Hand-over after the visit to the toy importer

They supply a large department-store chain that reviews its range every year. They want a wind-up walking toy robot for children from three years up, with no batteries. It should stay listed for several years, so a new colour scheme must not need new tools. Volume is 200,000 a year.

What it has to do:
- Walk at least 0.8 m across a smooth table or floor on one winding, and take 15 seconds or more over it. It should march, not dash.
- Be fully wound in ten turns of the key or fewer.
- Show moving colour in its chest while it walks.
- Have arms that a child can set at any angle and that stay there.

Limits:
- It must stand in a gift box of 225 x 115 x 100 mm inside (height, width, depth), arms down, key packed apart.
- No more than 260 g with its key.
- It must not fall over when the surface is tilted by 10 degrees, whichever way it faces.
- The key is removable and must be the common toy pattern with a 2.8 mm square, because the chain stocks spares. It must be usable with the arms hanging.
- EN 71-1 applies. No opening in the key may admit a 5 mm rod.
- Children will turn the key the wrong way. That must break nothing at 0.34 N m, even if the feet are held.
- They will also hold the body and push a foot sideways. 10 N at the sole must leave no lasting bend.

It is used indoors and dry. Nobody will adjust or oil it after it leaves us.

The factory is a maker of moulded and pressed toys. It cannot cut gear teeth, and assembly is handwork on simple nests, with no fitting or selecting of parts.

---

## What the walk asks for

With its key the robot may weigh 260 g; I expect 200 to 230 g, so about 2.25 N on the floor. The design cases are:

- rolling a foot forward: 0.1 N at the sole
- a key forced backward: 340 N mm at the winding shaft
- a sideways push on a foot: 10 N x 77.5 mm = 775 N mm at the hip

## Shuffling, not stepping

A robot that lifts its feet must balance on one. With the feet 35 mm apart, the centre of mass lies 6.6 mm inside the standing foot's inner wheel. At an estimated 91 mm height, the body would have to lean atan(6.6/91) = 4° at every step. Keeping both feet down avoids that. Each boot hides four 10 mm wheels, and a ratchet on the heel axle stops the heel wheels rolling back. The foot that is pushed back grips while the other rolls forward.

The legs are 71 mm long from hip to ankle. Crank pins at 2.8 mm radius, half a turn apart, work slotted levers 18 mm above the hip. The swing is asin(2.8/18) = ±8.9° and a foot's stroke 22 mm, so one crank turn walks 44 mm.

A foot fixed rigidly to its leg would lift one axle by 42 x sin 8.9° = 6.5 mm. A parallel link 11.5 mm in front of each leg keeps the sole level instead.

## Enough spring for 0.8 m

The ribbon is 10 x 0.2 mm with 697 mm working. Its rate is 2π x 206,000 x 0.00667 / 697 = 12.4 N mm per turn. At 0.68 % strain it gives 93 N mm wound solid, after 93/12.4 = 7.5 turns.

On the crankshaft itself, that spring would walk only 7.5 x 44 = 330 mm. A 40-tooth wheel driving a 10-tooth pinion gives four crank turns for each turn of the spring.

| At the crank | N mm |
|---|---|
| Needed to roll both feet: 7.1 x (2.8/15.2 + 2.8/20.8) | 2.3 |
| Given, spring half wound, before friction: 46.7/4 | 11.7 |

I estimate that friction stops the toy at 21 N mm of spring torque. That leaves (93 − 21)/12.4 = 5.8 turns. The 18-tooth ratchets can lose 1.8 mm at each push, so the walk is 5.8 x 4 x 40.5 = 0.94 m.

## Holding the pace

Two more stages of 45 to 9 make 100 to 1 overall. At about 57 crank turns a minute the last shaft runs at 1,400 rpm and must absorb up to 0.93 N mm. An air vane that fits there, 17 x 9 mm, gives under 0.01 N mm. I use a rubber fly in an acetal cup. Its shoes stand 0.4 mm clear at rest and swing out to rub as the speed rises.

## Motor between two plates

Bearings in the body's side walls would make every shaft about 70 mm long, and the motor could not run until the toy was closed. Two 0.7 mm steel plates, 24 mm over their outer faces, keep the shafts short and let the motor be oiled and run on the bench. Notches in the plates drop over ribs in both body shells.

The winding shaft lies 13.5 mm behind the shoulders, so the 6 mm key stem passes behind a hanging arm, 0.3 mm clear of its elbow band. A sprung click plate slips over the main wheel during winding and drives it afterwards.

## Chest and arms

A shutter would need a return motion. A painted disc only has to turn, so the crank pinion drives it through an 18-tooth crown wheel and two equal gears, at about 31 rpm.

In one colour all over, the disc would turn unseen. Three openings of 60° let the red torso behind it show between the yellow. A 9.5 mm window 18.4 mm from the centre spans 2 x asin(4.75/18.4) = 30°, so each opening fills it with red. In a new scheme, disc and torso must again differ in colour.

Each arm turns on a stub held between the shells, under a 25 N wave washer. At a friction of 0.2 the washer alone holds 25 x 0.2 x 5.5 = 28 N mm; an 8 g arm needs less than 6.

## Hips that take a push

Each leg has a hub 16.5 mm long on a 2.9 mm rod, so 775 N mm becomes 47 N at each end of the hub. The rod runs through both plates into the side walls. It bends most at its 2.3 mm retainer groove: 34 N x 6 mm / 1.19 mm³ = 170 MPa, which cold-drawn steel carries, as it yields at about 300 MPa. The slotted lever takes no side load.

## Materials and processes at 200,000 a year

| Pieces | Material | Process | What it asks of the shape |
|---|---|---|---|
| Torso, head, boots | HIPS | injection moulding | 1.2–1.5 mm walls, draft |
| Arms, legs, shoulder stubs | ABS | injection moulding | arms and legs open on one side, stubs bored through |
| Eyes, mouth, clear chest cover | PS | injection moulding | pegs or lugs |
| Plates, guard, bracket, levers, links, soles, panel, disc | steel DC01 | stamping | bent tabs instead of screws |
| Mainspring | spring steel | coiling | pierced ends |
| Click plate, pawls | spring steel | stamping | wide bends |
| Shafts, arbor, axles, shoulder rivets, pins, spring post, stud, eyelet | steel C10C | cold heading | stepped round forms |
| Hip and link rods | steel C10C | cut wire | rolled grooves |
| Gears | acetal and PA6, meshing in turn | injection moulding | all teeth in the mould |
| Wheels, ratchets, governor cup, disc hub | acetal | injection moulding | bores undersized for pressing, except the cup's bearing |
| Cranks, key | zinc | die casting | crank and pin in one |
| Tyres, fly | natural rubber | compression moulding | plain sections |

Moulded teeth answer the lack of gear cutting. Each moulding has a single colour, so a new scheme needs only other resin and paint. Screws, small rivets, wave washers and E-rings are bought. There are no cables or hoses.

## Building and opening it

1. Lay the right plate on a nest. Add spring, guard and shafts from one side; long pointed pivots find the left plate.
2. Bend the tabs, fit the bracket with its gears, press on both cranks together, oil and run.
3. Build each foot and leg, hang the legs on the rods and push in the E-rings.
4. Seat the motor in the front shell; add disc, panel and cover.
5. Lay in head and arms, close the back and drive two screws.

The same two screws open the back. The motor stays in the front shell, because the colour disc is staked to its spindle's hub behind the cemented cover; a failed motor is not replaced.

## Check against the brief

| Target | Verdict |
|---|---|
| Box 225 x 115 x 100 mm | Met: 200 x 101 x 87 mm, feet at full stride |
| 260 g | 200 g budgeted, 229 g by adding up the pieces; to be weighed |
| 0.8 m | 0.94 m calculated; to be tested |
| 15 s or more | 0.8 m at about 40 mm/s takes 20 s; to be tested |
| Ten key turns | Met: 7.5 |
| 10° tilt | 13° fore and aft, about 11° with both arms forward, 17° sideways, all on an estimated centre of mass; both arms back is probably worse and has to be worked out, and under 10° the heel axles must move back; to be tested |
| Moving chest colour | Met: the disc's three openings turn each window from yellow to red and back 3 x 31 = 93 times a minute |
| Arms hold their pose | 28 against 6 N mm; to be tested |
| New colours, same tools | Met: one colour to each moulding, paint on the panel, disc and soles |
| Common key, arms hanging | To be tested: the 2.8 mm square fits, but the stem is only 0.3 mm clear with the upper arm upright, less than the key's play on its square, so it may rub, and the arm's rear edge must be cut back there by more than that play; an arm set further back blocks the key; the importer must be asked whether the spares' stems are as thin and long |
| Key openings | Met: eyes 4.5 mm, socket mouth 4.7 mm, both under 5 mm; the rest of EN 71-1 to be tested |
| Key backward, 0.34 N m | Missed on a full spring, and still to be tested: with the spring run down, 28 N on a main-wheel tooth, an estimated 58 MPa against a yield of 65; a full spring pulls the same way and makes it 36 N and 74 MPa; with the feet held, the load on levers and legs rises steeply near the end of a swing and is not worked out. Before release, a slip clutch must be added between winding shaft and click plate, to hold the full spring's 93 N mm and let go well below 340; its torque, and what held feet then put on levers and legs, have to be worked out, and it takes room on the shaft |
| 10 N on a foot | Rod 170 MPa against 300, leg an estimated 16 MPa against about 40 for ABS; to be tested |
| No oiling or adjusting | Nothing can be adjusted, and the motor is oiled once, on the bench; wear over the toy's life is not shown and needs a running test |
| No fitting or selecting | Not shown: tolerances of press fits and gear meshes have to be worked out |

These weak spots stay open. The model has no slip clutch yet, so a key forced backward may strip teeth, on a full spring from about 0.29 N m (340 x 65/58 − 93 = 288 N mm). A leg forced by hand turns the crank and loads the gears; how heavily must be calculated before release. A leg stop would not spare them: they are loaded within the swing, and the crank's throw already ends it. Nothing but the solid spring ends the winding, and the load of a hard turn on its eye and post is still to be calculated. Because the wheels roll freely forward, the robot runs away when it faces downhill. The importer has yet to say whether it may; if not, the wheels need a brake.

design.py (build123d, millimetres) builds the pieces and their assembly, and ends with product, the parts list, where each made piece names the folder of its shop programs. Its other words: bodies: what moves as one, the first standing still; joins: how the copies of a body hold; joints: a tree, each at 0 in the pose drawn; flexible: thin and springy; loops: pins that close a linkage; couples: gears, screws, belts and cables; rolls: how it runs on the floor; springs: their two ends; order: each copy with the way it comes from, and how far; show: about six seconds of the product at work; along: threaded on before the wire is fixed; beside: lies by the product; bends: pressed aside as the other moves; yearly: how many are made in a year; spec: the ratings, loads, sizes and flows of such a product; drives: what moves each axis; tools: tool points with their payload. Part 1 of 3:

FILE: design.py
"""Clockwork walking robot: a spring motor shuffles two wheeled boots and turns a disc in the chest."""

from functools import cache
from itertools import pairwise
from math import acos, asin, atan2, copysign, cos, degrees, hypot, pi, radians, sin, sqrt, tan
from typing import NamedTuple

from build123d import *


# Mouldings
WALL, LIMB_WALL = 1.5, 1.3
DRAFT = 1
RIB_DRAFT = 0.5
RIB_T = 1.1  # at its tip
SEAT_PLAY = 0.1  # a side, where one moulding lies in another
LEAD_IN = 0.3
SOFTEN = 0.6  # radius on the chamfers' edges

# Heights above the floor
HIP_Z = 79
ANKLE_Z = 8
TORSO_Z0, TORSO_Z1 = 72.5, 152.5
DISC_Z = 108
SHOULDER_Z = 134
HEAD_Z0, HEAD_Z1 = 156.5, 200
EYE_Z, MOUTH_Z = 186, 171.5

# Torso, measured at its seam
TORSO_W, TORSO_D = 71, 56
TORSO_CORNERS = (2, 2.5)  # chamfers below and above
TORSO_EDGE = 1.8
LEG_WAY_W, LEG_WAY_D = 23.2, 38
KEYHOLE_D, SPINDLE_WAY_D = 7, 13
SCREW_X, SCREW_Z = 24, 123
SCREW_D, SCREW_L, PILOT_D = 2.2, 9.5, 1.7
BOSS_D, WELL_D, WELL_FLOOR = 4.6, 4.8, 2
TONGUE_W, TONGUE_L = 2, 2  # ribs that reach across the seam
TORSO_TONGUES_Z, TORSO_TONGUE_X = (88, 146), 26

# Head
HEAD_W, HEAD_D, HEAD_CORNER, HEAD_EDGE = 43.6, 34, 2.5, 2
NECK_W, NECK_D = 38, 29
NECK_GROOVE, NECK_LIP, NECK_WALL = 0.9, 0.6, 1.2
HEAD_TONGUES_Z, HEAD_TONGUE_X = (168, 190), 10
EYE_X, EYE_D, EYE_H, EYE_DISH_D, EYE_STEP, EYE_DISH = 9.5, 10, 2.5, 8, 0.3, 0.3
MOUTH_W, MOUTH_H, MOUTH_T, MOUTH_R, MOUTH_RIM = 29, 12, 2, 1, 1.5
MOUTH_ROWS, MOUTH_COLUMNS, MOUTH_SUNK, MOUTH_GRID = 9, 26, 0.25, 0.12
MOUTH_PEG_X = 9
PEG_D, PEG_HEAD_D, PEG_HEAD_H = 2.5, 4, 0.8  # heat-staked

# Chest
COVER_W, COVER_H, COVER_D, COVER_Z, COVER_R, COVER_WALL = 63, 72, 5.5, 112.7, 2, 1.3
LUG_W, LUG_L, LUGS_Z = 5, 2, (84.5, 137.5)
PANEL_W, PANEL_H, PANEL_D, PANEL_Z, TIN_T = 57.5, 66, 3, 111.7, 0.25
PANEL_TAB_Z, PANEL_TAB_W, PANEL_SLOT = 17, 4, 1  # two on each side, above and below its middle
WINDOW_D, WINDOW_PITCH = 9.5, 26
EYELET_D, EYELET_H, EYELET_BOSS_D = 8.5, 0.8, 4
EYELET_SHANK_D = 3.2
DISC_D, DISC_BORE, DISC_GAP = 50, 5, 0.95
DISC_OPENINGS, DISC_OPENING_RADII = 3, (13, 23.5)  # as wide as the metal between them; they take in the panel's windows
HUB_D, HUB_L, HUB_FLANGE_D, HUB_FLANGE_T, HUB_PEG_R, HUB_PEG_D = 4.4, 6, 12, 1, 4.3, 1.4

# Arms
ARM_X, ARM_T, ARM_W = 37, 10.5, 19
UPPER_ARM, FOREARM, ELBOW, ELBOW_BLEND = 37.5, 37, 46, 6
SHOULDER_D, SHOULDER_CAP_D, SHOULDER_CAP_H = 29, 21, 3
CLAW_D, JAW_W, JAW_DEPTH, JAW_TURN, JAW_TIP = 29, 14, 3, 80, 11.5
BAND_W, BAND_H = 4.5, 0.7
SOCKET_D, SOCKET_BORE = 10.5, 7
WEB_T, WEB_L, WEB_SPREAD = 0.9, 32, 45  # from the socket down the upper arm
STUB_D, STUB_BORE, STUB_SPIGOT_L, STUB_FLANGE_D = 8, 3.8, 7, 15
RAMP_L, RAMP_H = 1.5, 0.6  # at the seam, where the wall squeezes the wave washer
RIGHT_ARM_POSE, LEFT_ARM_POSE = 136, -18  # upper arm, forward from hanging

# Legs and boots
LEG_X, LEG_W, LEG_D = 17.6, 20.6, 33
LEG_Z0, LEG_Z1 = 16, 76
KNEE_BANDS_Z = (41.3, 50.5)
LEG_PEGS_Z, LEG_POST_D, LEG_HUB_D, LEG_EAR_D = (53, 64), 3.4, 6.2, 8.4
LEG_RIBS_W, LEG_RIBS_FLARE = 12, 13  # across the two ribs that run from hub to hub, and the length in which they spread
HIP_HUB_X, HIP_SPIGOT_D, ANKLE_HUB_L = 28.6, 5.2, 11  # the hip hub's outer end passes through the boot
BOOT_W, BOOT_TOE, BOOT_HEEL, BOOT_TOP = 33, 36.5, 26, 20
BOOT_CORNER, BOOT_ROUND, BOOT_DRAFT = 6, 4.5, 2.5
BOOT_WAY_W, BOOT_WAY_D = 22.4, 38.2
BOOT_TAB_W, BOOT_TAB_H, BOOT_TAB_L = 6, 1.3, 1.3
SOLE_Z, SOLE_T = 1.5, 0.6
RIM_W, RIM_TOP_W, RIM_H = 23, 20, 3.6

# Gear train. Places are (y, height above the hip axis)
MAIN_MODULE, TRAIN_MODULE, DEDENDUM = 0.6, 0.5, 1.35  # dedendum in modules
MAIN_TEETH, CRANK_TEETH, TRAIN_TEETH, PINION_TEETH = 40, 10, 45, 9  # 100 to 1 from arbor to governor
CROWN_TEETH, SPUR_TEETH = 18, 22
SHIFT, SPUR_SHIFT, BACKLASH = 0.4, -0.05, 0.15  # profile shifts in modules; a mesh's backlash comes off its wheel
CRANK_RISE, CRANK_R, CRANK_POSE = 18, 2.8, 8  # pose: the right pin, rearward from the top
ARBOR_Y = 13.5  # the key passes behind the hanging arm
MAIN_CENTRES = MAIN_MODULE * (MAIN_TEETH + CRANK_TEETH) / 2
TRAIN_CENTRES = TRAIN_MODULE * (TRAIN_TEETH + PINION_TEETH) / 2
LINK_GAP = 11.5  # the parallel link, in front of the leg's axes
LEG_L = HIP_Z - ANKLE_Z

# Motor frame
FRAME_W, PLATE_T, END_PLAY, FRAME_PLAY = 24, 0.7, 0.25, 0.2
FRAME_FRONT, FRAME_WAIST, FRAME_REAR = -23, -12.5, 26  # y of the horns, the bracket's seat and the rear edge
FRAME_TOP, FRAME_BROW, FRAME_SILL, FRAME_KEEL, KEEL_W, HORN_W = 51, 38, 0.7, -3.8, 29, 8
FRONT_RIBS, REAR_RIBS = (FRAME_SILL + HORN_W / 2, FRAME_BROW + HORN_W / 2), (FRAME_SILL + HORN_W / 2, 46)
NOTCH_W, NOTCH_DEPTH, NOTCH_FLARE = 1.3, 5, 0.5
PILLAR_W, PILLAR_INSET, PILLAR_R, RELIEF = 6, 3, 0.5, 1
PILLARS = (((-15, FRAME_TOP - PILLAR_INSET), 90), ((13, FRAME_TOP - PILLAR_INSET), 90), ((7, FRAME_KEEL + PILLAR_INSET), -90))  # root and heading
TAB_W, TAB_L, TAB_R, TAB_PLAY = 3, 1.6, 0.1, 0.1  # tabs that are bent over after fitting
OIL_HOLE_D, OIL_HOLE_R, OIL_HOLES = 7, 7.6, ((-6.5, 10), (-6.5, 24.5), (-6.5, 38), (13, 6), (15.5, 41))  # a ring round the arbor, and these
BRACKET_W, BRACKET_H, BRACKET_TAB_W, BRACKET_LOBE = 29, 11, 5, 7
INSIDE = FRAME_W / 2 - PLATE_T  # x of a plate's inner face

# Shafts and wheels; x positions are from the robot's middle
PIVOT_D, SEAT_D, SHAFT_D, BODY_D, COLLAR_D, COLLAR_T = 1.5, 2, 2.5, 3, 4, 0.8
PIVOT_PLAY, PIVOT_PROUD, POINT_L = 0.1, 2.5, 1.5  # long, pointed pivots stand in a nest and find the second plate
PRESS, BORE_LEAD, BORE_LEAD_L = 0.08, 0.1, 0.4  # a moulded bore is so much under its knurled seat, and flared at its mouth
MAIN_WHEEL_X, MAIN_WHEEL_T, TRAIN_WHEEL_T = 2.9, 2.8, 1.4
MAIN_ROOT_R = 0.3  # the main wheel's teeth take the hand's torque when the key is turned backward
CRANK_PINION_X, CRANK_WHEEL_X, IDLER_PINION_X, IDLER_WHEEL_X = 2.6, 7.1, 6.7, 9.3  # where each starts
GOVERNOR_HUB_X, GOVERNOR_HUB_D, GOVERNOR_PINION_X = 7.1, 6, 8.5
CUP_BORE, CUP_DEPTH, CUP_WALL, CUP_BOSS_D, CUP_BOSS_H, CUP_PEG_Y = 17, 10.5, 1.2, 4.4, 1.2, 6
WEIGHT_X, WEIGHT_L, WEIGHT_HUB_D, WEIGHT_BORE, SPOKE_W, SHOE_NECK_R, SHOE_NECK_T = -9.4, 9, 5, 2.3, 2, 6.4, 1.2
SHOE_RADII, SHOE_ANGLES = (4, 8.1), (-38, -150)  # each shoe trails behind its spoke
CRANK_D, CRANK_T, CRANK_PRESS, CRANK_PIN_D, CRANK_PIN_L = 9, 2.4, 0.03, 2.5, 2.6
TAIL_D, TAIL_HEAD_D, TAIL_HEAD_H = 1.6, 2.3, 0.4
CROWN_RING, CROWN_D, CROWN_TIP_Y, CROWN_ROOT_Y, CROWN_WEB = (5.4, 6.3), 13, 2.75, 4.1, 1.3
CROWN_TOOTH = ((1.35, 0.45), (1.8, 0.3))  # root and tip thickness at each radius of the ring
STUD_HEAD_D, STUD_HEAD_H, DISC_GEAR_W, SPUR_HUB_D, SPUR_RIM_BORE = 4, 0.7, 3.5, 4.7, 7.6

# Spring, arbor and click
SPRING_W, SPRING_T, SPRING_X, SPRING_STRAIN = 10, 0.2, -11.1, 0.0068  # strain: in every coil alike, when wound solid
SPRING_HALF_TURNS, FIRST_COIL_R, COIL_PITCH = 31, 3.9, 0.45  # as it is drawn, partly wound
EYE_WRAP, EYE_GRIP, EYE_HOLE_D, EYE_HOLE_AT = 270, 15, 3, 3.2  # the inner eye hugs the barrel, free so many degrees tighter
SPRING_EXIT, SPRING_REACH, LOOP_R, LOOP_ANGLE, LOOP_NECK_R, LOOP_TAIL, LOOP_GRIP = 95, 10.5, 1.4, 45, 1.1, 4.4, 0.42  # the riveted outer loop
GUARD_T, GUARD_R, GUARD_LEGS, GUARD_LEG_W, GUARD_HUB_D, GUARD_BEND = 0.7, 12, 5, 4.5, 12, 0.5
KEY_SQUARE, KEY_SQUARE_L, KEY_LEAD, ARBOR_END_X = 2.8, 8, 0.5, -31  # the common toy key
JOURNAL_D, BARREL_D, BARREL_LEAD, WHEEL_SEAT_D, NIB_W, NIB_H = 4, 6, 0.6, 4.8, 1.8, 0.25
CLICK_SEAT_D, CLICK_KEYS, CLICK_KEY_W, CLICK_KEY_H = 4, 6, 0.8, 0.3  # notches in the click plate, into which its seat is riveted
CLICK_T, CLICK_GAP, CLICK_R, CLICK_W, CLICK_L, CLICK_DIP = 0.3, 0.3, 6.5, 3, 5.5, 9
CLICK_SLOT = 1.5  # between each finger and the click plate's middle
CLICK_POCKETS, CLICK_POCKET_W, CLICK_POCKET_L, CLICK_POCKET_DEPTH, CLICK_PILOT_D = 6, 3.6, 3.8, 0.9, 2
KEY_D, KEY_L, KEY_WING_D, KEY_WING_T, KEY_EYE_D, KEY_AT = 6, 38, 13, 2, 4.5, (21, 86)  # its eyes admit no 5 mm rod (EN 71-1)

# Leg linkage and feet
ROD_D, ROD_END, ROD_PLAY = 2.9, 1.2, 0.05  # 3 less its clearance; end: beyond the groove; play: in the motor plates
RETAINER_D, RETAINER_T, RETAINER_GAP, GROOVE_D, GROOVE_W = 6, 0.6, 1.94, 2.3, 0.64  # DIN 6799 size 2.3
LEVER_X, LEVER_T, LEVER_W, LEVER_HUB_W, LEVER_TAIL_W, SLOT_W, SLOT_L = 15, 0.8, 7, 11, 5.4, 2.7, 9.4
LINK_W, LINK_SHANK_W = 5.6, 3
RIVET_D, RIVET_HEAD_D, RIVET_HEAD_H, RIVET_TAIL_D, ANKLE_PIN_D = ROD_D, 5, 0.8, 2, 2.5
SOLE_BEND, SOLE_CORNER, SOLE_CUT = 0.3, 5, 0.7  # cut: the gap round a lanced lug
SPINE_Y, SPINE_H, SPINE_EDGE = (-16.5, 10.5), 2.6, 2.4  # the sole's two long flanges; edge: from their holes' centres
AXLES_Y, AXLE_LUG_X, AXLE_LUG_W, WHEEL_WAY_L = (-24, 18), 8, 5.2, 9.4
WHEEL_D, WHEEL_W, WHEEL_HUB_D, WHEEL_HUB_L, WHEEL_PLAY = 10, 2.8, 4.6, 3.4, 0.2
TYRE_W, TYRE_SEAT_D, TYRE_LIP_D, TYRE_STRETCH = 2.2, 7.6, 8.6, 1.1
RATCHET_D, RATCHET_ROOT_D, RATCHET_W, RATCHET_SEAT_L, RATCHET_TEETH, RATCHET_POSE = 8, 6.8, 2.6, 3.6, 18, 92
PAWL_T, PAWL_W, PAWL_FOOT_W, PAWL_RIVETS_Y, PAWL_RIVET_D, PAWL_BEND_Y, PAWL_RISE = 0.15, 2.4, 4.6, (-2.6, 1.7), 1.5, 3.8, 23.5
PAWL_WINDOW_W, PAWL_WINDOW_L, PAWL_RAIL = 3.2, 4.4, 1.1
SCREW_HEAD_D, SCREW_HEAD_H, PAWL_RIVET_HEAD_D, PAWL_RIVET_HEAD_H = 4.2, 1.8, 2.6, 0.9
WASHER_OD, WASHER_ID, WASHER_T, WASHER_H = 14, 8.2, 0.15, 0.6  # wave washer at its working height; 1.08 free

LOW = (Align.CENTER, Align.CENTER, Align.MIN)
OUTWARD = (Align.CENTER, Align.MIN)


def slope(depth, draft=DRAFT):
    """What a drafted face moves in over that depth."""
    return depth * tan(radians(draft))


def polar(radius, angle, centre=(0, 0)):
    return centre[0] + radius * cos(radians(angle)), centre[1] + radius * sin(radians(angle))


def post(d, z0, z1, draft=RIB_DRAFT):
    """A round post or core pin: d across at z0, widening toward z1."""
    radii = (d / 2, d / 2 + slope(abs(z1 - z0), draft))
    with BuildPart() as part, Locations((0, 0, min(z0, z1))):
        Cone(*(radii if z1 > z0 else radii[::-1]), abs(z1 - z0), align=LOW)
    return part.part


def blade(w, h, z0, z1, draft=RIB_DRAFT):
    """A rib or core blade: w x h at z0, widening toward z1."""
    grow = 2 * slope(abs(z1 - z0), draft)
    with BuildPart() as part:
        with BuildSketch(Plane.XY.offset(z0)):
            Rectangle(w, h)
        with BuildSketch(Plane.XY.offset(z1)):
            Rectangle(w + grow, h + grow)
        loft(ruled=True)
    return part.part


def turned(*points):
    """A solid of revolution about Z from (diameter, z) corners."""
    with BuildPart() as part:
        with BuildSketch(Plane.XZ):
            with BuildLine():
                Polyline([(d / 2, z) for d, z in points], close=True)
            make_face()
        revolve(axis=Axis.Z)
    return part.part


def press_bore(seat, mouth, end):
    """The core of a moulded bore that is pressed on a seat of that size, flared at z = mouth."""
    d, lead = seat - PRESS, mouth + (BORE_LEAD_L if end > mouth else -BORE_LEAD_L)
    return turned((0, mouth), (d + 2 * BORE_LEAD, mouth), (d, lead), (d, end), (0, end))


def bearing_bore(shaft, z0, z1):
    """The core of a long moulded bearing. It is drafted toward both ends, but four narrow lands run straight and guide the shaft."""
    d = shaft + PIVOT_PLAY
    mouth = d + 2 * slope((z1 - z0) / 2, RIB_DRAFT)
    with BuildPart() as part:
        add(turned((0, z0), (mouth, z0), (d - 0.01, (z0 + z1) / 2), (mouth, z1), (0, z1)))
        with Locations((0, 0, z0)):
            Box(d, d, z1 - z0, align=LOW, mode=Mode.INTERSECT)
    return part.part


def peg(d, grip, head_d, head_h, staked):
    """A peg that hangs from z = 0 through grip; its end is spread to a head, or still straight with the same volume."""
    if staked:
        return turned((0, 0), (d, 0), (d, -grip), (head_d, -grip), (head_d, -grip - head_h), (0, -grip - head_h))
    end = -grip - head_h * (head_d / d) ** 2
    return turned((0, 0), (d, 0), (d, end), (0, end))


# ---------------------------------------------------------------- torso and head
# Each half lies on its seam (z = 0) with y upward; y = 0 is the hip axis for the torso, the chin for the head.


def chamfered_tray(width, y0, y1, depth, corners, edge, inset=0):
    """A drafted block with chamfered corners and rim; inset by a wall, it is the room inside."""
    less = inset * (2 - sqrt(2))
    with BuildPart() as part:
        with BuildSketch() as outline:
            with Locations((0, (y0 + y1) / 2)):
                Rectangle(width - 2 * inset, y1 - y0 - 2 * inset)
            chamfer(outline.vertices().group_by(Axis.Y)[0], corners[0] - less)
            chamfer(outline.vertices().group_by(Axis.Y)[-1], corners[1] - less)
        extrude(amount=depth - inset, taper=DRAFT)
        chamfer(part.faces().sort_by(Axis.Z)[-1].edges(), edge - less)
        fillet([e for e in part.edges() if e.center().Z > 0.1], SOFTEN)
    return part.part


@cache
def torso_body(inset=0):
    return chamfered_tray(TORSO_W, TORSO_Z0 - HIP_Z, TORSO_Z1 - HIP_Z, TORSO_D / 2, TORSO_CORNERS, TORSO_EDGE, inset)


def neck_block(y0, y1, grow=0):
    with BuildPart() as part:
        with BuildSketch(), Locations((0, (y0 + y1) / 2)):
            Rectangle(NECK_W + 2 * grow, y1 - y0)
        extrude(amount=NECK_D / 2 + grow, taper=DRAFT)
    return part.part


def tongue(depth):
    """A rib on the wall that lies toward +x; its end reaches across the seam and locates the other half."""
    with BuildPart() as part:
        with Locations((-TONGUE_W / 2 + 0.4, 0)):
            add(blade(TONGUE_W + 0.8, RIB_T, 0, depth))
        with Locations((-TONGUE_W / 2 - SEAT_PLAY / 2, 0, -TONGUE_L)):
            Box(TONGUE_W - SEAT_PLAY, RIB_T, TONGUE_L, align=LOW)
        chamfer(part.faces().sort_by(Axis.Z)[0].edges().sort_by(Axis.X)[-1], LEAD_IN)
    return part.part


def tongues(skin, width, depth, heights, top, top_x):
    """Tongues on both side walls and under the top, kept inside the skin."""
    places = [Location((s * (width / 2 - WALL), y), 90 - 90 * s) for s in (1, -1) for y in heights] + [Location((s * top_x, top - WALL), 90) for s in (1, -1)]
    with BuildPart() as part:
        with Locations(*places):
            add(tongue(depth - WALL / 2))
        with BuildPart(mode=Mode.INTERSECT):
            add(skin)
            extrude(skin.faces().sort_by(Axis.Z)[0], amount=TONGUE_L)
    return part.part


def motor_rib(reach):
    """A rib that enters a notch in both motor plates, braced by a cheek outside each."""
    floor, span = TORSO_D / 2 - WALL / 2, FRAME_W + 2 * FRAME_PLAY + RIB_T
    with BuildPart() as part:
        with GridLocations(span, 0, 2, 1):
            add(blade(RIB_T, HORN_W, reach, floor))
        chamfer([e for e in part.edges().group_by(Axis.Z)[0] if abs(e.center().X) < span / 2 - LEAD_IN], LEAD_IN)
        add(blade(span, RIB_T, reach, floor))
    return part.part


def torso_half():
    """What front and back have in common: the shell, and half of each opening."""
    top, bottom = TORSO_Z1 - HIP_Z, TORSO_Z0 - HIP_Z
    with BuildPart() as part:
        add(torso_body())
        add(torso_body(WALL), mode=Mode.SUBTRACT)
        add(neck_block(top - 2 * WALL, top + WALL, SEAT_PLAY - NECK_GROOVE), mode=Mode.SUBTRACT)
        with Locations((LEG_X, bottom + WALL / 2), (-LEG_X, bottom + WALL / 2)):
            add(blade(LEG_WAY_W, 3 * WALL, LEG_WAY_D / 2, 0, DRAFT), mode=Mode.SUBTRACT)
        with Locations((0, SHOULDER_Z - HIP_Z)):
            Cylinder(STUB_D / 2 + SEAT_PLAY, 2 * TORSO_W, rotation=(0, 90, 0), mode=Mode.SUBTRACT)
        Cylinder(ROD_D / 2 + SEAT_PLAY, 2 * TORSO_W, rotation=(0, 90, 0), mode=Mode.SUBTRACT)  # the side walls carry the hip rod's ends
        with BuildSketch(Plane.XZ.offset(HIP_Z - SHOULDER_Z)):
            wall = TORSO_W / 2 - WALL
            Trapezoid(2 * (wall + RAMP_H), 2 * RAMP_L, degrees(atan2(RAMP_L, RAMP_H)), align=OUTWARD)
        extrude(amount=STUB_FLANGE_D / 2 + 0.5, both=True, mode=Mode.SUBTRACT)
    return part.part


def screw_places():
    return [(s * SCREW_X, SCREW_Z - HIP_Z) for s in (1, -1)]


def boss_core():
    return post(BOSS_D - 2.2, SCREW_L + 0.5, TORSO_D / 2)


def make_torso_front():
    face = TORSO_D / 2
    with BuildPart() as part:
        add(torso_half())
        add(tongues(torso_body(WALL / 2), TORSO_W, face, [z - HIP_Z for z in TORSO_TONGUES_Z], TORSO_Z1 - HIP_Z, TORSO_TONGUE_X))
        with Locations([(0, y) for y in FRONT_RIBS]):
            add(motor_rib(-FRAME_FRONT - NOTCH_DEPTH))
        with Locations(screw_places()):  # bosses, cored from behind the chest panel
            add(post(BOSS_D, 0, face - WALL / 2))
            Cylinder(PILOT_D / 2, SCREW_L - 1, align=LOW, mode=Mode.SUBTRACT)
            add(boss_core(), mode=Mode.SUBTRACT)
        with BuildSketch(Plane.XY.offset(face)):
            with Locations((0, DISC_Z - HIP_Z)):
                Circle(SPINDLE_WAY_D / 2)
            with Locations([(s * (COVER_W - COVER_WALL) / 2, z - HIP_Z) for s in (1, -1) for z in LUGS_Z]):
                Rectangle(COVER_WALL + 2 * SEAT_PLAY, LUG_W + 2 * SEAT_PLAY)
            with Locations((0, PANEL_Z - HIP_Z)), GridLocations(PANEL_W + 2 * TAB_R - PANEL_SLOT, 2 * PANEL_TAB_Z, 2, 2):
                Rectangle(PANEL_SLOT, PANEL_TAB_W + 4 * SEAT_PLAY)
        extrude(amount=-WALL, mode=Mode.SUBTRACT)
    return part.part


def screw_well():
    return post(WELL_D, WELL_FLOOR, TORSO_D / 2)


def keyhole(length=3 * WALL):
    """In the back half's own axes, through the robot's right side."""
    with BuildPart() as part:
        with BuildSketch(Plane((TORSO_W / 2 - 2 * WALL, ARBOR[1], ARBOR[0]), z_dir=(1, 0, 0))):
            Circle(KEYHOLE_D / 2)
        extrude(amount=length)
    return part.part


def make_torso_back():
    with BuildPart() as part:
        add(torso_half())
        with Locations([(0, y) for y in REAR_RIBS]):
            add(motor_rib(FRAME_REAR - NOTCH_DEPTH))
        with Locations(screw_places()):
            add(post(WELL_D + 2.4, 0, TORSO_D / 2 - WALL / 2))
            add(screw_well(), mode=Mode.SUBTRACT)
            Cylinder(SCREW_D / 2 + SEAT_PLAY, WELL_FLOOR, align=LOW, mode=Mode.SUBTRACT)
        add(keyhole(), mode=Mode.SUBTRACT)
    return part.part


NECK_FOOT = TORSO_Z1 - WALL - SEAT_PLAY - HEAD_Z0  # top of the lip that the torso traps


def skull(inset=0):
    return chamfered_tray(HEAD_W, 0, HEAD_Z1 - HEAD_Z0, HEAD_D / 2, (HEAD_CORNER, HEAD_CORNER), HEAD_EDGE, inset)


@cache
def head_body():
    with BuildPart() as part:
        add(skull())
        add(neck_block(TORSO_Z1 - HEAD_Z0, WALL))
        add(neck_block(NECK_FOOT - WALL / 2, 0, -NECK_GROOVE))  # groove for the torso's top
        add(neck_block(NECK_FOOT - WALL - 0.2, NECK_FOOT, NECK_LIP))
    return part.part


def head_half():
    with BuildPart() as part:
        add(head_body())
        add(skull(WALL), mode=Mode.SUBTRACT)
        add(neck_block(NECK_FOOT - 3 * WALL, 0, -NECK_GROOVE - NECK_WALL), mode=Mode.SUBTRACT)
        add(neck_block(TORSO_Z1 - HEAD_Z0 + NECK_WALL, 3 * WALL, -NECK_WALL), mode=Mode.SUBTRACT)
    return part.part


def make_head_front():
    with BuildPart() as part:
        add(head_half())
        add(tongues(skull(WALL / 2), HEAD_W, HEAD_D / 2, [z - HEAD_Z0 for z in HEAD_TONGUES_Z], HEAD_Z1 - HEAD_Z0, HEAD_TONGUE_X))
        with BuildSketch(Plane.XY.offset(HEAD_D / 2)):
            with Locations([(s * x, z - HEAD_Z0) for s in (1, -1) for x, z in ((EYE_X, EYE_Z), (MOUTH_PEG_X, MOUTH_Z))]):
                Circle(PEG_D / 2 + SEAT_PLAY / 2)
        extrude(amount=-WALL, mode=Mode.SUBTRACT)
    return part.part


def make_head_back():
    return head_half()


def make_eye(staked=True):
    dish_r = (EYE_DISH_D**2 / 4 + EYE_DISH**2) / (2 * EYE_DISH)
    with BuildPart() as part:
        with BuildSketch():
            Circle(EYE_D / 2)
        extrude(amount=EYE_H, taper=2 * DRAFT)
        fillet(part.edges().sort_by(Axis.Z)[-1], 0.5)
        add(post(EYE_DISH_D, EYE_H - EYE_STEP, EYE_H, 10 * DRAFT), mode=Mode.SUBTRACT)  # a raised rim round the dish
        with BuildSketch(Plane.XZ):
            with BuildLine():
                dish = RadiusArc((0, EYE_H - EYE_STEP - EYE_DISH), (EYE_DISH_D / 2, EYE_H - EYE_STEP), -dish_r)
                Polyline(dish @ 1, (0, EYE_H - EYE_STEP), dish @ 0)
            make_face()
        revolve(axis=Axis.Z, mode=Mode.SUBTRACT)
        add(peg(PEG_D, WALL, PEG_HEAD_D, PEG_HEAD_H, staked))
    return part.part


def make_mouth(staked=True):
    w, h = MOUTH_W - 2 * MOUTH_RIM, MOUTH_H - 2 * MOUTH_RIM
    with BuildPart() as part:
        with BuildSketch():
            RectangleRounded(MOUTH_W, MOUTH_H, MOUTH_R)
        extrude(amount=MOUTH_T, taper=2 * DRAFT)
        fillet(part.faces().sort_by(Axis.Z)[-1].edges(), 0.4)
        add(blade(w, h, MOUTH_T - MOUTH_SUNK, MOUTH_T, 10 * DRAFT), mode=Mode.SUBTRACT)
        # the grid, sunk in its rim: flat V grooves across, finer ones upright
        for plane, span, count, length, depth in ((Plane.YZ, h, MOUTH_ROWS, w, MOUTH_GRID), (Plane.XZ, w, MOUTH_COLUMNS, h, MOUTH_GRID / 2)):
            with BuildSketch(plane), Locations((0, MOUTH_T - MOUTH_SUNK)), GridLocations(span / count, 0, count, 1):
                Polygon((0, -depth), (3.8 * depth, 0), (-3.8 * depth, 0), align=None)
            extrude(amount=length / 2, both=True, mode=Mode.SUBTRACT)
        with GridLocations(2 * MOUTH_PEG_X, 0, 2, 1):
            add(peg(PEG_D, WALL, PEG_HEAD_D, PEG_HEAD_H, staked))
    return part.part


def cover_body(inset=0):
    with BuildPart() as part:
        with BuildSketch():
            RectangleRounded(COVER_W - 2 * inset, COVER_H - 2 * inset, COVER_R - inset)
        extrude(amount=COVER_D - inset, taper=DRAFT)
        fillet(part.faces().sort_by(Axis.Z)[-1].edges(), 1.6 - inset)
    return part.part


def make_chest_cover():
    with BuildPart() as part:
        add(cover_body())
        add(cover_body(COVER_WALL), mode=Mode.SUBTRACT)
        with BuildSketch(), Locations([(s * (COVER_W - COVER_WALL) / 2, z - COVER_Z) for s in (1, -1) for z in LUGS_Z]):
            Rectangle(COVER_WALL, LUG_W)
        extrude(amount=-LUG_L)
        chamfer(part.edges().group_by(Axis.Z)[0], LEAD_IN / 2)
    return part.part


# ---------------------------------------------------------------- arms
# The left arm lies on its open side (z = 0), shoulder at the origin, upper arm along -y, the claw opening toward -x.

ELBOW_AT = (0, -UPPER_ARM)
FOREARM_WAY = -90 - ELBOW
CLAW_AT = polar(FOREARM, FOREARM_WAY, ELBOW_AT)


def limb_outline(half, start, end):
    """The bent strip from start before the elbow to end after it."""
    mitre = half * tan(radians(ELBOW / 2))
    tip = polar(end, FOREARM_WAY, ELBOW_AT)
    corners = [(half, start - UPPER_ARM), (-half, start - UPPER_ARM), (-half, mitre - UPPER_ARM), polar(half, FOREARM_WAY - 90, tip), polar(half, FOREARM_WAY + 90, tip), (half, -mitre - UPPER_ARM)]
    with BuildSketch() as sketch:
        Polygon(*corners, align=None)
        fillet(sketch.vertices().sort_by_distance((*corners[-1], 0))[0], half)
        fillet(sketch.vertices().sort_by_distance((*corners[2], 0))[0], ELBOW_BLEND + ARM_W / 2 - half)
    return sketch.sketch


def jaw(grow):
    """The spanner's gap, drafted the other way; grow makes it the outside of the wall round it."""
    half, depth, tip = JAW_W / 2 + grow, JAW_DEPTH + grow, JAW_TIP - grow
    knee = half - (JAW_W / 4 + 0.4 * grow)
    side = [(-depth, knee), (-depth + 0.6 * (half - knee) + 1, half), (tip, half), (tip, CLAW_D), (CLAW_D, CLAW_D)]
    with BuildPart() as part:
        for z in (0, 2 * ARM_T):
            s = slope(z)
            with BuildSketch(Plane.XY.offset(z)), Locations(Location(CLAW_AT, FOREARM_WAY - JAW_TURN)):
                Polygon(*[(x - s, -y - s) for x, y in side], *[(x - s, y + s) for x, y in side[::-1]], align=None)
        loft(ruled=True)
    return part.part


@cache
def arm_body(inset=0):
    """The left arm's skin; inset by a wall, the room inside it."""
    height = ARM_T - inset
    with BuildPart() as part:
        extrude(limb_outline(ARM_W / 2 - inset, UPPER_ARM, FOREARM), amount=height, taper=DRAFT)
        add(post(SHOULDER_D - 2 * inset - 2 * slope(height), height, 0, DRAFT))
        if not inset:
            fillet([e for e in part.edges().group_by(Axis.Z)[-1]], SOFTEN)
            lift = (ARM_W / 2) * tan(radians(ELBOW / 2))
            for way, start in ((-90, -lift - BAND_W / 4), (FOREARM_WAY, lift - BAND_W / 2)):
                with BuildSketch(), Locations(Location(polar(start, way, ELBOW_AT), way)):
                    Rectangle(BAND_W, ARM_W + 2 * BAND_H)
                extrude(amount=height + BAND_H, taper=DRAFT)
        for at, d, top, foot in ((CLAW_AT, CLAW_D, height + BAND_H, 0), ((0, 0), SHOULDER_CAP_D, height + SHOULDER_CAP_H, height - 1)):
            with BuildPart(mode=Mode.PRIVATE) as drum:
                add(post(d - 2 * inset - 2 * slope(top - foot), top, foot, DRAFT))
                fillet(drum.edges().sort_by(Axis.Z)[-1], SOFTEN)
            with Locations(at):
                add(drum.part)
        add(jaw(inset), mode=Mode.SUBTRACT)
    return part.part


SOCKET_PROUD = ARM_X - TORSO_W / 2


def arm_webs():
    top = ARM_T + SHOULDER_CAP_H
    with BuildPart() as part:
        with PolarLocations(WEB_L / 2, 3, -90 - WEB_SPREAD, 2 * WEB_SPREAD, endpoint=True):
            add(blade(WEB_L, WEB_T, 0, top))
        with BuildSketch(Plane.YZ):
            Polygon((0, 0), (-SHOULDER_D / 2, 0), (-WEB_L, ARM_T - LIMB_WALL), (-WEB_L, top), (0, top), align=None)
        extrude(amount=WEB_L, both=True, mode=Mode.INTERSECT)
        add(arm_body(LIMB_WALL / 2), mode=Mode.INTERSECT)
    return part.part


def make_left_arm():
    roof = ARM_T + SHOULDER_CAP_H - LIMB_WALL
    with BuildPart() as part:
        add(arm_body())
        add(arm_body(LIMB_WALL), mode=Mode.SUBTRACT)
        add(post(SOCKET_D, -SOCKET_PROUD, roof + LIMB_WALL / 2))
        add(arm_webs())
        add(post(SOCKET_BORE - 2 * slope(roof + SOCKET_PROUD, RIB_DRAFT), roof, -SOCKET_PROUD), mode=Mode.SUBTRACT)
    return part.part


def make_right_arm():
    with BuildPart() as part:
        add(mirror(make_left_arm(), Plane.YZ, mode=Mode.PRIVATE))
    return part.part


# ---------------------------------------------------------------- legs and boots
# The leg cover is the leg itself, with a long bearing at hip and ankle. z = 0 is its middle, the hip at the origin; it is open toward -z. One piece serves both sides.

LEG_ROOF, LEVER_SEAT = LEG_W / 2 - LIMB_WALL, LEVER_X + LEVER_T - LEG_X


@cache
def leg_body():
    y0, y1 = LEG_Z0 - HIP_Z, LEG_Z1 - HIP_Z
    with BuildPart() as part:
        with BuildSketch(Plane.XY.offset(-LEG_W / 2)), Locations((0, (y0 + y1) / 2)):
            Rectangle(LEG_D, y1 - y0)
        extrude(amount=LEG_W, taper=DRAFT)
        fillet(part.faces().sort_by(Axis.Z)[-1].edges().filter_by(Axis.Y), SOFTEN)
        for z in KNEE_BANDS_Z:
            with BuildSketch(Plane.XY.offset(-LEG_W / 2)), Locations((0, z - HIP_Z)):
                Rectangle(LEG_D + 2 * BAND_H, BAND_W + slope(LEG_W))
            extrude(amount=LEG_W + BAND_H, taper=DRAFT)
        fillet([e for e in part.edges().group_by(Axis.Z)[-1] if abs(e.center().X) > 1], SOFTEN)
    return part.part


def leg_room(inset=0):
    """All that lies under the leg's roof, and under the slope that leads from it down to the ankle hub; inset, under the slope's wall."""
    top, tail = ANKLE_HUB_L / 2 - inset, LEG_HUB_D / 2 - LEG_L
    with BuildPart() as part:
        with BuildSketch(Plane.YZ):
            Polygon((0, -LEG_W / 2), (0, LEG_ROOF), (LEG_Z0 - HIP_Z + 2 * inset, LEG_ROOF), (tail, top), (-HIP_Z, top), (-HIP_Z, -LEG_W / 2), align=None)
        extrude(amount=LEG_RIBS_W, both=True)
    return part.part


def leg_spine(inset=0):
    """The outside of the leg's two ribs; inset by a rib, the room between them."""
    with BuildPart() as part:
        for z in (LEVER_SEAT, LEG_ROOF):
            grow = slope(z - LEVER_SEAT, RIB_DRAFT) * (-1 if inset else 1) - inset
            end, middle = LEG_HUB_D / 2 - 0.2 + grow, LEG_RIBS_W / 2 + grow
            side = [(end, 0), (middle, -LEG_RIBS_FLARE), (middle, LEG_RIBS_FLARE - LEG_L), (end, -LEG_L)]
            with BuildSketch(Plane.XY.offset(z)):
                Polygon(*[(-x, y) for x, y in side], *side[::-1], align=None)
        loft(ruled=True)
        add(leg_room(inset), mode=Mode.INTERSECT)
    return part.part


def leg_ribs():
    """Two ribs from hub to hub, tied across under the lever's pegs and roofed down to the ankle."""
    with BuildPart() as part:
        add(leg_spine())
        add(leg_spine(RIB_T), mode=Mode.SUBTRACT)
        with Locations([(0, z - HIP_Z) for z in LEG_PEGS_Z]):
            add(blade(LEG_RIBS_W - RIB_T, RIB_T, LEVER_SEAT, LEG_ROOF))
            add(post(LEG_POST_D, LEVER_SEAT, LEG_ROOF, DRAFT))
    return part.part


def make_leg_cover(staked=True):
    spigot, hub = FRAME_W / 2 + SEAT_PLAY - LEG_X, HIP_HUB_X - LEG_X
    with BuildPart() as part:
        add(leg_body())
        with BuildSketch(Plane.XY.offset(-LEG_W / 2)):
            Rectangle(LEG_D - 2 * LIMB_WALL, 2 * HIP_Z)
        extrude(amount=LEG_W - LIMB_WALL, taper=DRAFT, mode=Mode.SUBTRACT)
        with BuildSketch(Plane.XY.offset(LEG_ROOF)):  # ear round the hip rod
            Circle(LEG_EAR_D / 2)
            Rectangle(LEG_EAR_D, LEG_EAR_D / 2 + 1, align=(Align.CENTER, Align.MAX))
        extrude(amount=LIMB_WALL, taper=DRAFT)
        add(leg_ribs())
        for end in (LEVER_SEAT, hub):  # hip hub; its spigot carries the lever and bears on the motor plate
            add(post(LEG_HUB_D, end, LEG_ROOF + LIMB_WALL / 2, DRAFT))
        add(turned((0, spigot), (HIP_SPIGOT_D - LEAD_IN / 2, spigot), (HIP_SPIGOT_D, LEVER_SEAT - LEVER_T), (HIP_SPIGOT_D, LEVER_SEAT), (0, LEVER_SEAT)))
        add(bearing_bore(ROD_D, spigot, hub), mode=Mode.SUBTRACT)
        with Locations((0, -LEG_L)):  # ankle hub
            add(post(LEG_HUB_D, -ANKLE_HUB_L / 2, ANKLE_HUB_L / 2, DRAFT))
            add(bearing_bore(ANKLE_PIN_D, -ANKLE_HUB_L / 2, ANKLE_HUB_L / 2), mode=Mode.SUBTRACT)
        with Locations([(0, z - HIP_Z, LEVER_SEAT) for z in LEG_PEGS_Z]):
            add(peg(PEG_D, LEVER_T, PEG_HEAD_D, PEG_HEAD_H, staked))
    return part.part


BOOT_L, BOOT_MID = BOOT_TOE + BOOT_HEEL, (BOOT_HEEL - BOOT_TOE) / 2
BOOT_H = BOOT_TOP - SOLE_Z - SOLE_T


@cache
def boot_body(inset=0):
    """Stands on the sole (z = 0), the ankle over the origin."""
    with BuildPart() as part:
        with BuildSketch(), Locations((0, BOOT_MID)):
            RectangleRounded(BOOT_W - 2 * inset, BOOT_L - 2 * inset, BOOT_CORNER - inset)
        extrude(amount=BOOT_H - inset, taper=BOOT_DRAFT)
        fillet(part.faces().sort_by(Axis.Z)[-1].edges(), BOOT_ROUND - inset)
    return part.part


def make_boot():
    with BuildPart() as part:
        add(boot_body())
        with Locations((0, BOOT_MID)):  # toe and heel tabs
            Box(BOOT_TAB_W, BOOT_L + 2 * BOOT_TAB_L, BOOT_TAB_H, align=LOW)
        add(boot_body(LIMB_WALL), mode=Mode.SUBTRACT)
        add(blade(BOOT_WAY_W, BOOT_WAY_D, BOOT_H, BOOT_H - 3 * LIMB_WALL, DRAFT), mode=Mode.SUBTRACT)
    return part.part


STUB_SEAT = TORSO_W / 2 - WALL - slope(WASHER_OD / 2)  # x at which the wave washer meets the drafted wall


def make_shoulder_stub():  # z = 0 is the flange's face under the washer
    neck = TORSO_W / 2 - STUB_SEAT + WASHER_H
    tip, spigot = neck + STUB_SPIGOT_L, SOCKET_BORE - 0.06
    end = spigot - 2 * slope(STUB_SPIGOT_L, RIB_DRAFT)
    return turned((STUB_BORE, -WALL), (STUB_FLANGE_D, -WALL), (STUB_FLANGE_D, 0), (STUB_D, 0), (STUB_D, neck), (spigot, neck), (end, tip - LEAD_IN), (end - 2 * LEAD_IN, tip), (STUB_BORE - 2 * slope(tip + WALL, RIB_DRAFT), tip))


def make_wave_washer():
    wave = (WASHER_H - WASHER_T) / 2
    rims = [Edge.make_spline([(*polar(d / 2, a), wave + wave * cos(radians(3 * a))) for a in range(0, 360, 10)], periodic=True) for d in (WASHER_ID, WASHER_OD)]
    with BuildPart() as part:
        extrude(Face.make_surface_from_curves(*rims), amount=WASHER_T, dir=(0, 0, 1))
    return part.part


def make_screw():  # pan head tapping screw 2.2 x 9.5
    return turned((0, -SCREW_L), (0.4, -SCREW_L), (SCREW_D, 1.8 - SCREW_L), (SCREW_D, 0), (SCREW_HEAD_D, 0), (SCREW_HEAD_D, 1.1), (2.8, SCREW_HEAD_H), (0, SCREW_HEAD_H))


# ---------------------------------------------------------------- sheet metal


class Fold(NamedTuple):
    """A flange on a flat: the bend starts at `at` and runs toward `heading`; `face` lies beyond it, with y outward."""

    at: tuple
    heading: float
    angle: float  # up if positive
    radius: float
    spans: tuple  # the stretches of the bend line that have metal
    face: Sketch
    folds: tuple = ()
    loose: float | None = None  # its angle until it is closed in assembly

    def state(self, t, closed):
        """The angle, and the length of the bend that still lies flat."""
        angle = self.angle if closed or self.loose is None else self.loose
        return angle, radians(abs(self.angle) - abs(angle)) * (self.radius + t / 2)


def folded(flat, t, folds, closed=True):
    with BuildPart() as part:
        extrude(flat, amount=t, dir=(0, 0, 1))
        for fold in folds:
            with Locations(Location(fold.at, fold.heading - 90)):
                add(flange(fold, t, closed))
    return part.part


def flange(fold, t, closed):
    angle, slack = fold.state(t, closed)
    pivot = t + fold.radius if fold.angle > 0 else -fold.radius
    beyond = Pos(0, 0, pivot) * Rot(angle, 0, 0) * Pos(0, 0, -pivot)
    with BuildPart() as part:
        for a, b in fold.spans:
            if angle:
                with BuildSketch(Plane.XZ), Locations(((a + b) / 2, t / 2)):
                    Rectangle(b - a, t)
                revolve(axis=Axis((0, 0, pivot), (angle, 0, 0)), revolution_arc=abs(angle))
            if slack:
                with Locations(beyond * Pos((a + b) / 2, 0)):
                    Box(b - a, slack, t, align=(*OUTWARD, Align.MIN))
        with Locations(beyond * Pos(0, slack)):
            add(folded(fold.face, t, fold.folds, closed))
    return part.part


def strap(width, length, radius, tabs=(), tab_w=0, tab_l=0, holes=(), hole_d=0):
    """A flange's face with rounded far corners, the necks of its tabs, and its holes."""
    with BuildSketch() as face:
        Rectangle(width, length, align=OUTWARD)
        fillet(face.vertices().group_by(Axis.Y)[-1], radius)
        for x in tabs:
            with Locations((x, length)):
                Rectangle(tab_w, tab_l, align=OUTWARD)
        for hole in holes:
            with Locations(hole):
                Circle(hole_d / 2, mode=Mode.SUBTRACT)
    return face.sketch


def whole(width):
    return ((-width / 2, width / 2),)


def tab(at, heading, angle, width=TAB_W):
    """The end of a tab, straight until it is bent over."""
    return Fold(at, heading, angle, TAB_R, whole(width), strap(width, TAB_L, 0.6), loose=0)


def panel_flat():
    bend = 2 * TIN_T
    with BuildSketch() as flat:
        Rectangle(PANEL_W - 2 * bend, PANEL_H - 2 * bend)
        with GridLocations(PANEL_W - 2 * bend, PANEL_H - 2 * bend, 2, 2):  # corner reliefs
            Rectangle(2 * TIN_T, 2 * TIN_T, mode=Mode.SUBTRACT)
        with Locations((0, DISC_Z - PANEL_Z)):
            Circle(EYELET_SHANK_D / 2 + 0.05, mode=Mode.SUBTRACT)
            with GridLocations(WINDOW_PITCH, WINDOW_PITCH, 2, 2):
                Circle(WINDOW_D / 2, mode=Mode.SUBTRACT)
    skirt, w, h = PANEL_D - bend, PANEL_W - 2 * bend - 2 * TIN_T, PANEL_H - 2 * bend - 2 * TIN_T
    sides = strap(h, skirt, 0.3, (-PANEL_TAB_Z, PANEL_TAB_Z), PANEL_TAB_W, WALL - TAB_R)
    tabs = tuple(tab((s * PANEL_TAB_Z, skirt + WALL - TAB_R), 90, 90, PANEL_TAB_W) for s in (1, -1))
    folds = [Fold((0, s * (PANEL_H / 2 - bend)), 90 * s, -90, TIN_T, whole(w), strap(w, skirt, 0.3)) for s in (1, -1)]
    folds += [Fold((s * (PANEL_W / 2 - bend), 0), 90 - 90 * s, -90, TIN_T, whole(h), sides, tabs) for s in (1, -1)]
    return flat.sketch, TIN_T, folds


def make_chest_panel(closed=True):
    return folded(*panel_flat(), closed)


def make_colour_disc():  # the torso's colour shows through its openings
    with BuildSketch() as opening:
        add(ring_sector(DISC_OPENING_RADII, (-90 / DISC_OPENINGS, 90 / DISC_OPENINGS)))
        fillet(opening.vertices(), 1)
    with BuildPart() as part:
        with BuildSketch():
            Circle(DISC_D / 2)
            Circle(DISC_BORE / 2, mode=Mode.SUBTRACT)
            with PolarLocations(HUB_PEG_R, 2):
                Circle(HUB_PEG_D / 2 + 0.05, mode=Mode.SUBTRACT)
            with PolarLocations(0, DISC_OPENINGS):
                add(opening.sketch, mode=Mode.SUBTRACT)
        extrude(amount=TIN_T)
    return part.part


def make_disc_hub(staked=True):  # the disc lies under z = 0
    with BuildPart() as part:
        Cylinder(HUB_FLANGE_D / 2, HUB_FLANGE_T, align=LOW)
        add(post(HUB_D, HUB_L, 0))
        add(press_bore(SEAT_D, HUB_L, 0), mode=Mode.SUBTRACT)
        with PolarLocations(HUB_PEG_R, 2):
            add(peg(HUB_PEG_D, TIN_T, 1.6 * HUB_PEG_D, 0.4, staked))
    return part.part


def hollow_rivet(d, bore, grip, head_d, head_h, staked):
    """The corners of a tube's end that hangs from z = 0, spread to a head or still straight."""
    if staked:
        return [(d, 0), (d, -grip), (head_d, -grip), (head_d, -grip - head_h), (bore, -grip - head_h)]
    end = -grip - head_h * (head_d**2 - bore**2) / (d**2 - bore**2)
    return [(d, 0), (d, end), (bore, end)]


def eyelet_profile(staked):
    bore = SEAT_D + PIVOT_PLAY
    return [(bore, EYELET_H), (EYELET_BOSS_D, EYELET_H), (EYELET_BOSS_D + 0.6, EYELET_H - 0.3), (EYELET_D - 0.4, EYELET_H - 0.3), (EYELET_D, EYELET_H - 0.5), (EYELET_D, 0), *hollow_rivet(EYELET_SHANK_D, bore, TIN_T, EYELET_SHANK_D + 0.8, 0.35, staked)]


def make_eyelet(staked=True):
    return turned(*eyelet_profile(staked))


# ---------------------------------------------------------------- spring motor
# Its pieces are drawn with x toward the robot's back, y upward and z along the shafts.

ARBOR_WAY = degrees(acos(ARBOR_Y / MAIN_CENTRES))
CRANK = (0, CRANK_RISE)
ARBOR = polar(MAIN_CENTRES, ARBOR_WAY, CRANK)
IDLER = polar(TRAIN_CENTRES, 90, CRANK)
GOVERNOR = polar(TRAIN_CENTRES, 90, IDLER)
RODS = ((0, 0), (-LINK_GAP, 0))
SPINDLE_RISE = DISC_Z - HIP_Z
BRACKET_RISE = (CRANK_RISE + SPINDLE_RISE) / 2
THRUST = INSIDE - END_PLAY  # x of the shafts' shoulders
PIVOT_END = FRAME_W / 2 + PIVOT_PROUD
EYE_R = (BARREL_D + SPRING_T) / 2
COIL_RADII = [EYE_R] + [FIRST_COIL_R + k * COIL_PITCH / 2 for k in range(SPRING_HALF_TURNS)]  # after each half turn
COILS = [(-180, (a + b) / 2) for a, b in pairwise(COIL_RADII)]
SPRING_OUT = polar(COIL_RADII[-1], SPRING_EXIT, ARBOR)  # where the ribbon leaves the coil
SPRING_POST = polar(LOOP_R, SPRING_EXIT, polar(SPRING_REACH, SPRING_EXIT - 90, SPRING_OUT))
ARBOR_POSE = (SPRING_EXIT + EYE_WRAP + 180 * SPRING_HALF_TURNS) % 360

def plate_outline(*holes):
    """holes: those that differ between the plates, as (place, size of what enters)."""
    front, sill, top = FRAME_FRONT, FRAME_SILL, FRAME_TOP
    mouth, notch = NOTCH_W / 2 + NOTCH_FLARE, NOTCH_W / 2
    with BuildSketch() as flat:
        Polygon((-KEEL_W / 2, FRAME_KEEL), (KEEL_W / 2, FRAME_KEEL), (KEEL_W / 2, sill), (FRAME_REAR, sill), (FRAME_REAR, top), (front, top), (front, FRAME_BROW), (FRAME_WAIST, FRAME_BROW), (FRAME_WAIST, sill + HORN_W), (front, sill + HORN_W), (front, sill), (-KEEL_W / 2, sill), align=None)
        fillet(flat.vertices(), 1)
        with Locations([Location((front, y)) for y in FRONT_RIBS] + [Location((FRAME_REAR, y), 180) for y in REAR_RIBS]):
            Polygon((0, -mouth), (NOTCH_FLARE, -notch), (NOTCH_DEPTH, -notch), (NOTCH_DEPTH, notch), (NOTCH_FLARE, notch), (0, mouth), align=None, mode=Mode.SUBTRACT)
        with Locations((FRAME_WAIST, BRACKET_RISE)):  # neck of the tab that holds the bracket
            Rectangle(2 * (PLATE_T - TAB_R), BRACKET_TAB_W)
        for place, d in ((CRANK, BODY_D), (IDLER, PIVOT_D), *holes):
            with Locations(place):
                Circle((d + PIVOT_PLAY) / 2, mode=Mode.SUBTRACT)
        with Locations(*RODS):
            Circle((ROD_D + ROD_PLAY) / 2, mode=Mode.SUBTRACT)
        with Locations(*OIL_HOLES, *[polar(OIL_HOLE_R, k * 360 / GUARD_LEGS, ARBOR) for k in range(GUARD_LEGS)]):
            Circle(OIL_HOLE_D / 2, mode=Mode.SUBTRACT)
    return flat.sketch


def bracket_tab(angle):
    return tab((FRAME_WAIST - PLATE_T + TAB_R, BRACKET_RISE), 180, angle, BRACKET_TAB_W)


def right_plate_flat():
    cup_pegs = [((GOVERNOR[0] + s * CUP_PEG_Y, GOVERNOR[1]), PEG_D) for s in (1, -1)]
    with BuildSketch() as flat:
        add(plate_outline((ARBOR, JOURNAL_D), (GOVERNOR, CUP_BOSS_D), (SPRING_POST, TAIL_D), *cup_pegs))
        for at, heading in PILLARS:
            with Locations(Location(at, heading - 90)), GridLocations(PILLAR_W + RELIEF, 0, 2, 1), Locations((0, -RELIEF)):
                SlotOverall(4 * PILLAR_INSET, RELIEF, rotation=90, align=(Align.MIN, Align.CENTER), mode=Mode.SUBTRACT)
            with Locations(Location(at, heading - 90)):
                Rectangle(PILLAR_W + RELIEF, 2 * PILLAR_INSET, align=OUTWARD, mode=Mode.SUBTRACT)
        with Locations(ARBOR), PolarLocations(GUARD_R + GUARD_T / 2, GUARD_LEGS, 180):
            Rectangle(GUARD_T + 2 * TAB_PLAY, TAB_W + TAB_PLAY, mode=Mode.SUBTRACT)
    reach = 2 * INSIDE - PILLAR_R
    face = strap(PILLAR_W, reach, 0.35, (0,), TAB_W, PLATE_T - TAB_R)
    end = tab((0, reach + PLATE_T - TAB_R), 90, 90)
    return flat.sketch, PLATE_T, [Fold(at, heading, 90, PILLAR_R, whole(PILLAR_W), face, (end,)) for at, heading in PILLARS] + [bracket_tab(-90)]


def make_right_plate(closed=True):  # on the key's side; carries the three pillars
    return folded(*right_plate_flat(), closed)


def left_plate_flat():
    with BuildSketch() as flat:
        add(plate_outline((ARBOR, SHAFT_D), (GOVERNOR, PIVOT_D), (SPRING_POST, PIVOT_D)))
        with Locations([Location(polar(PILLAR_R + PLATE_T / 2, heading, at), heading) for at, heading in PILLARS]):
            Rectangle(PLATE_T + 1.5 * TAB_PLAY, TAB_W + TAB_PLAY, mode=Mode.SUBTRACT)
    return flat.sketch, PLATE_T, [bracket_tab(90)]


def make_left_plate(closed=True):
    return folded(*left_plate_flat(), closed)


GUARD_X = SPRING_X + SPRING_W + 0.2


def guard_flat():
    root, headings = GUARD_R - GUARD_BEND, [180 + k * 360 / GUARD_LEGS for k in range(GUARD_LEGS)]
    with BuildSketch() as flat:
        Circle(GUARD_HUB_D / 2)
        with PolarLocations(root / 2, GUARD_LEGS, 180):
            Rectangle(root, GUARD_LEG_W)
        fillet([v for v in flat.vertices() if hypot(v.X, v.Y) < root], 1)
        Circle(BARREL_D / 2 + NIB_H + 0.2, mode=Mode.SUBTRACT)
    reach = GUARD_X + INSIDE - GUARD_BEND
    face = strap(GUARD_LEG_W, reach, 0.25, (0,), TAB_W, PLATE_T - TAB_R)
    end = tab((0, reach + PLATE_T - TAB_R), 90, -90)
    return flat.sketch, GUARD_T, [Fold(polar(root, a), a, -90, GUARD_BEND, whole(GUARD_LEG_W), face, (end,)) for a in headings]


def make_spring_guard(closed=True):
    return folded(*guard_flat(), closed)


def make_front_bracket():  # y = 0 is the hip axis
    with BuildPart() as part:
        with BuildSketch() as flat:
            with Locations((0, BRACKET_RISE)):
                Rectangle(BRACKET_W, BRACKET_H)
                SlotCenterToCenter(SPINDLE_RISE - CRANK_RISE, BRACKET_LOBE, rotation=90)
            fillet(flat.vertices(), 1)
            with Locations((0, BRACKET_RISE)), GridLocations(FRAME_W - PLATE_T, 0, 2, 1):
                Rectangle(PLATE_T + 2 * TAB_PLAY, BRACKET_TAB_W + TAB_PLAY, mode=Mode.SUBTRACT)
            for y, d in ((CRANK_RISE, TAIL_D + 0.05), (SPINDLE_RISE, SHAFT_D + PIVOT_PLAY)):
                with Locations((0, y)):
                    Circle(d / 2, mode=Mode.SUBTRACT)
        extrude(amount=PLATE_T)
    return part.part


SPRING_TIP = (EYE_R, 0)  # the inner eye starts here, clockwise
LOOP_SLANT = (LOOP_R * (1 + cos(radians(LOOP_ANGLE))) - LOOP_NECK_R * (1 - cos(radians(LOOP_ANGLE))) - (LOOP_GRIP - SPRING_T)) / sin(radians(LOOP_ANGLE))
LOOP_RIVET_AT = SPRING_REACH - (LOOP_R + LOOP_NECK_R) * sin(radians(LOOP_ANGLE)) - LOOP_SLANT * cos(radians(LOOP_ANGLE)) - LOOP_TAIL / 2  # from where the ribbon leaves the coil


def spring_path():
    """The ribbon's middle line from the inner eye outward: lengths, and (angle to the left, radius) for bends."""
    return [(180 - EYE_WRAP, EYE_R), (-180, EYE_R), *COILS, SPRING_REACH, (180, LOOP_R), (LOOP_ANGLE, LOOP_R), LOOP_SLANT, (-LOOP_ANGLE, LOOP_NECK_R), LOOP_TAIL]


def loop_rivet_place():
    """On the loop's outer face, z along the rivet."""
    way = SPRING_EXIT - ARBOR_POSE
    at = polar(LOOP_RIVET_AT, way - 90, polar(COIL_RADII[-1] + LOOP_GRIP - SPRING_T / 2, way))
    return Plane((*at, SPRING_W / 2), z_dir=(*polar(1, way), 0)).location


def make_mainspring():
    with BuildPart() as part:
        with BuildSketch():
            with BuildLine():
                ends = []
                for side in (SPRING_T / 2, -SPRING_T / 2):
                    start = at = (SPRING_TIP[0] + side, SPRING_TIP[1])
                    heading = -90
                    for move in spring_path():
                        if isinstance(move, tuple):
                            angle, radius = move
                            radius = radius - side if angle > 0 else -radius - side
                            centre = polar(radius, heading + 90, at)
                            middle, to = (polar(radius, heading - 90 + f * angle, centre) for f in (0.5, 1))
                            ThreePointArc(at, middle, to)
                            heading += angle
                        else:
                            to = polar(move, heading, at)
                            Line(at, to)
                        at = to
                    ends.append((start, at))
                for pair in zip(*ends):
                    Line(*pair)
            make_face()
        extrude(amount=SPRING_W, dir=(0, 0, 1))
        with BuildPart(mode=Mode.SUBTRACT):  # the hole for the arbor's nib, in the eye alone
            with Locations(Pos(0, 0, SPRING_W / 2) * Rot(0, 0, -degrees(EYE_HOLE_AT / EYE_R)) * Rot(0, 90, 0)):
                Cylinder(EYE_HOLE_D / 2, BARREL_D, align=LOW)
            Cylinder(EYE_R + SPRING_T, SPRING_W, align=LOW, mode=Mode.INTERSECT)
        with Locations(loop_rivet_place()):
            Cylinder(PAWL_RIVET_D / 2 + 0.05, 3 * LOOP_GRIP, mode=Mode.SUBTRACT)
    return part.part


def solid_rivet(grip):  # 1.5, as set
    head = [(0, PAWL_RIVET_HEAD_H), (1.4, 0.7), (PAWL_RIVET_HEAD_D, 0), (PAWL_RIVET_D, 0)]
    return turned(*head, *[(d, -grip - z) for d, z in head[::-1]])


def make_spring_rivet():
    return solid_rivet(LOOP_GRIP)


def tail(grip, staked, d=TAIL_D, head_d=TAIL_HEAD_D):
    """The corners of a rivet's tail under z = 0."""
    return hollow_rivet(d, 0, grip, head_d, TAIL_HEAD_H, staked)


def pivot(d, shoulder, end):
    """The corners of a pointed pivot, from its shoulder to the axis."""
    return [(d, shoulder), (d, end - copysign(POINT_L, end)), (d / 2, end), (0, end)]


def post_profile(staked):  # z = 0 is the right plate's inner face; a cone leads the spring's loop on
    return [*pivot(PIVOT_D, INSIDE + THRUST, INSIDE + PIVOT_END)[::-1], (SHAFT_D, INSIDE + THRUST - POINT_L), (SHAFT_D, 0), *tail(PLATE_T, staked)]


def make_spring_post(staked=True):
    return turned(*post_profile(staked))


CLICK_X = MAIN_WHEEL_X + MAIN_WHEEL_T + CLICK_GAP
KEY_TIP_D = KEY_SQUARE - 2 * KEY_LEAD
NIB_WAY = -degrees((EYE_HOLE_AT - sqrt(EYE_HOLE_D**2 - NIB_W**2) / 2) / EYE_R)  # its face lies against the hole's rim
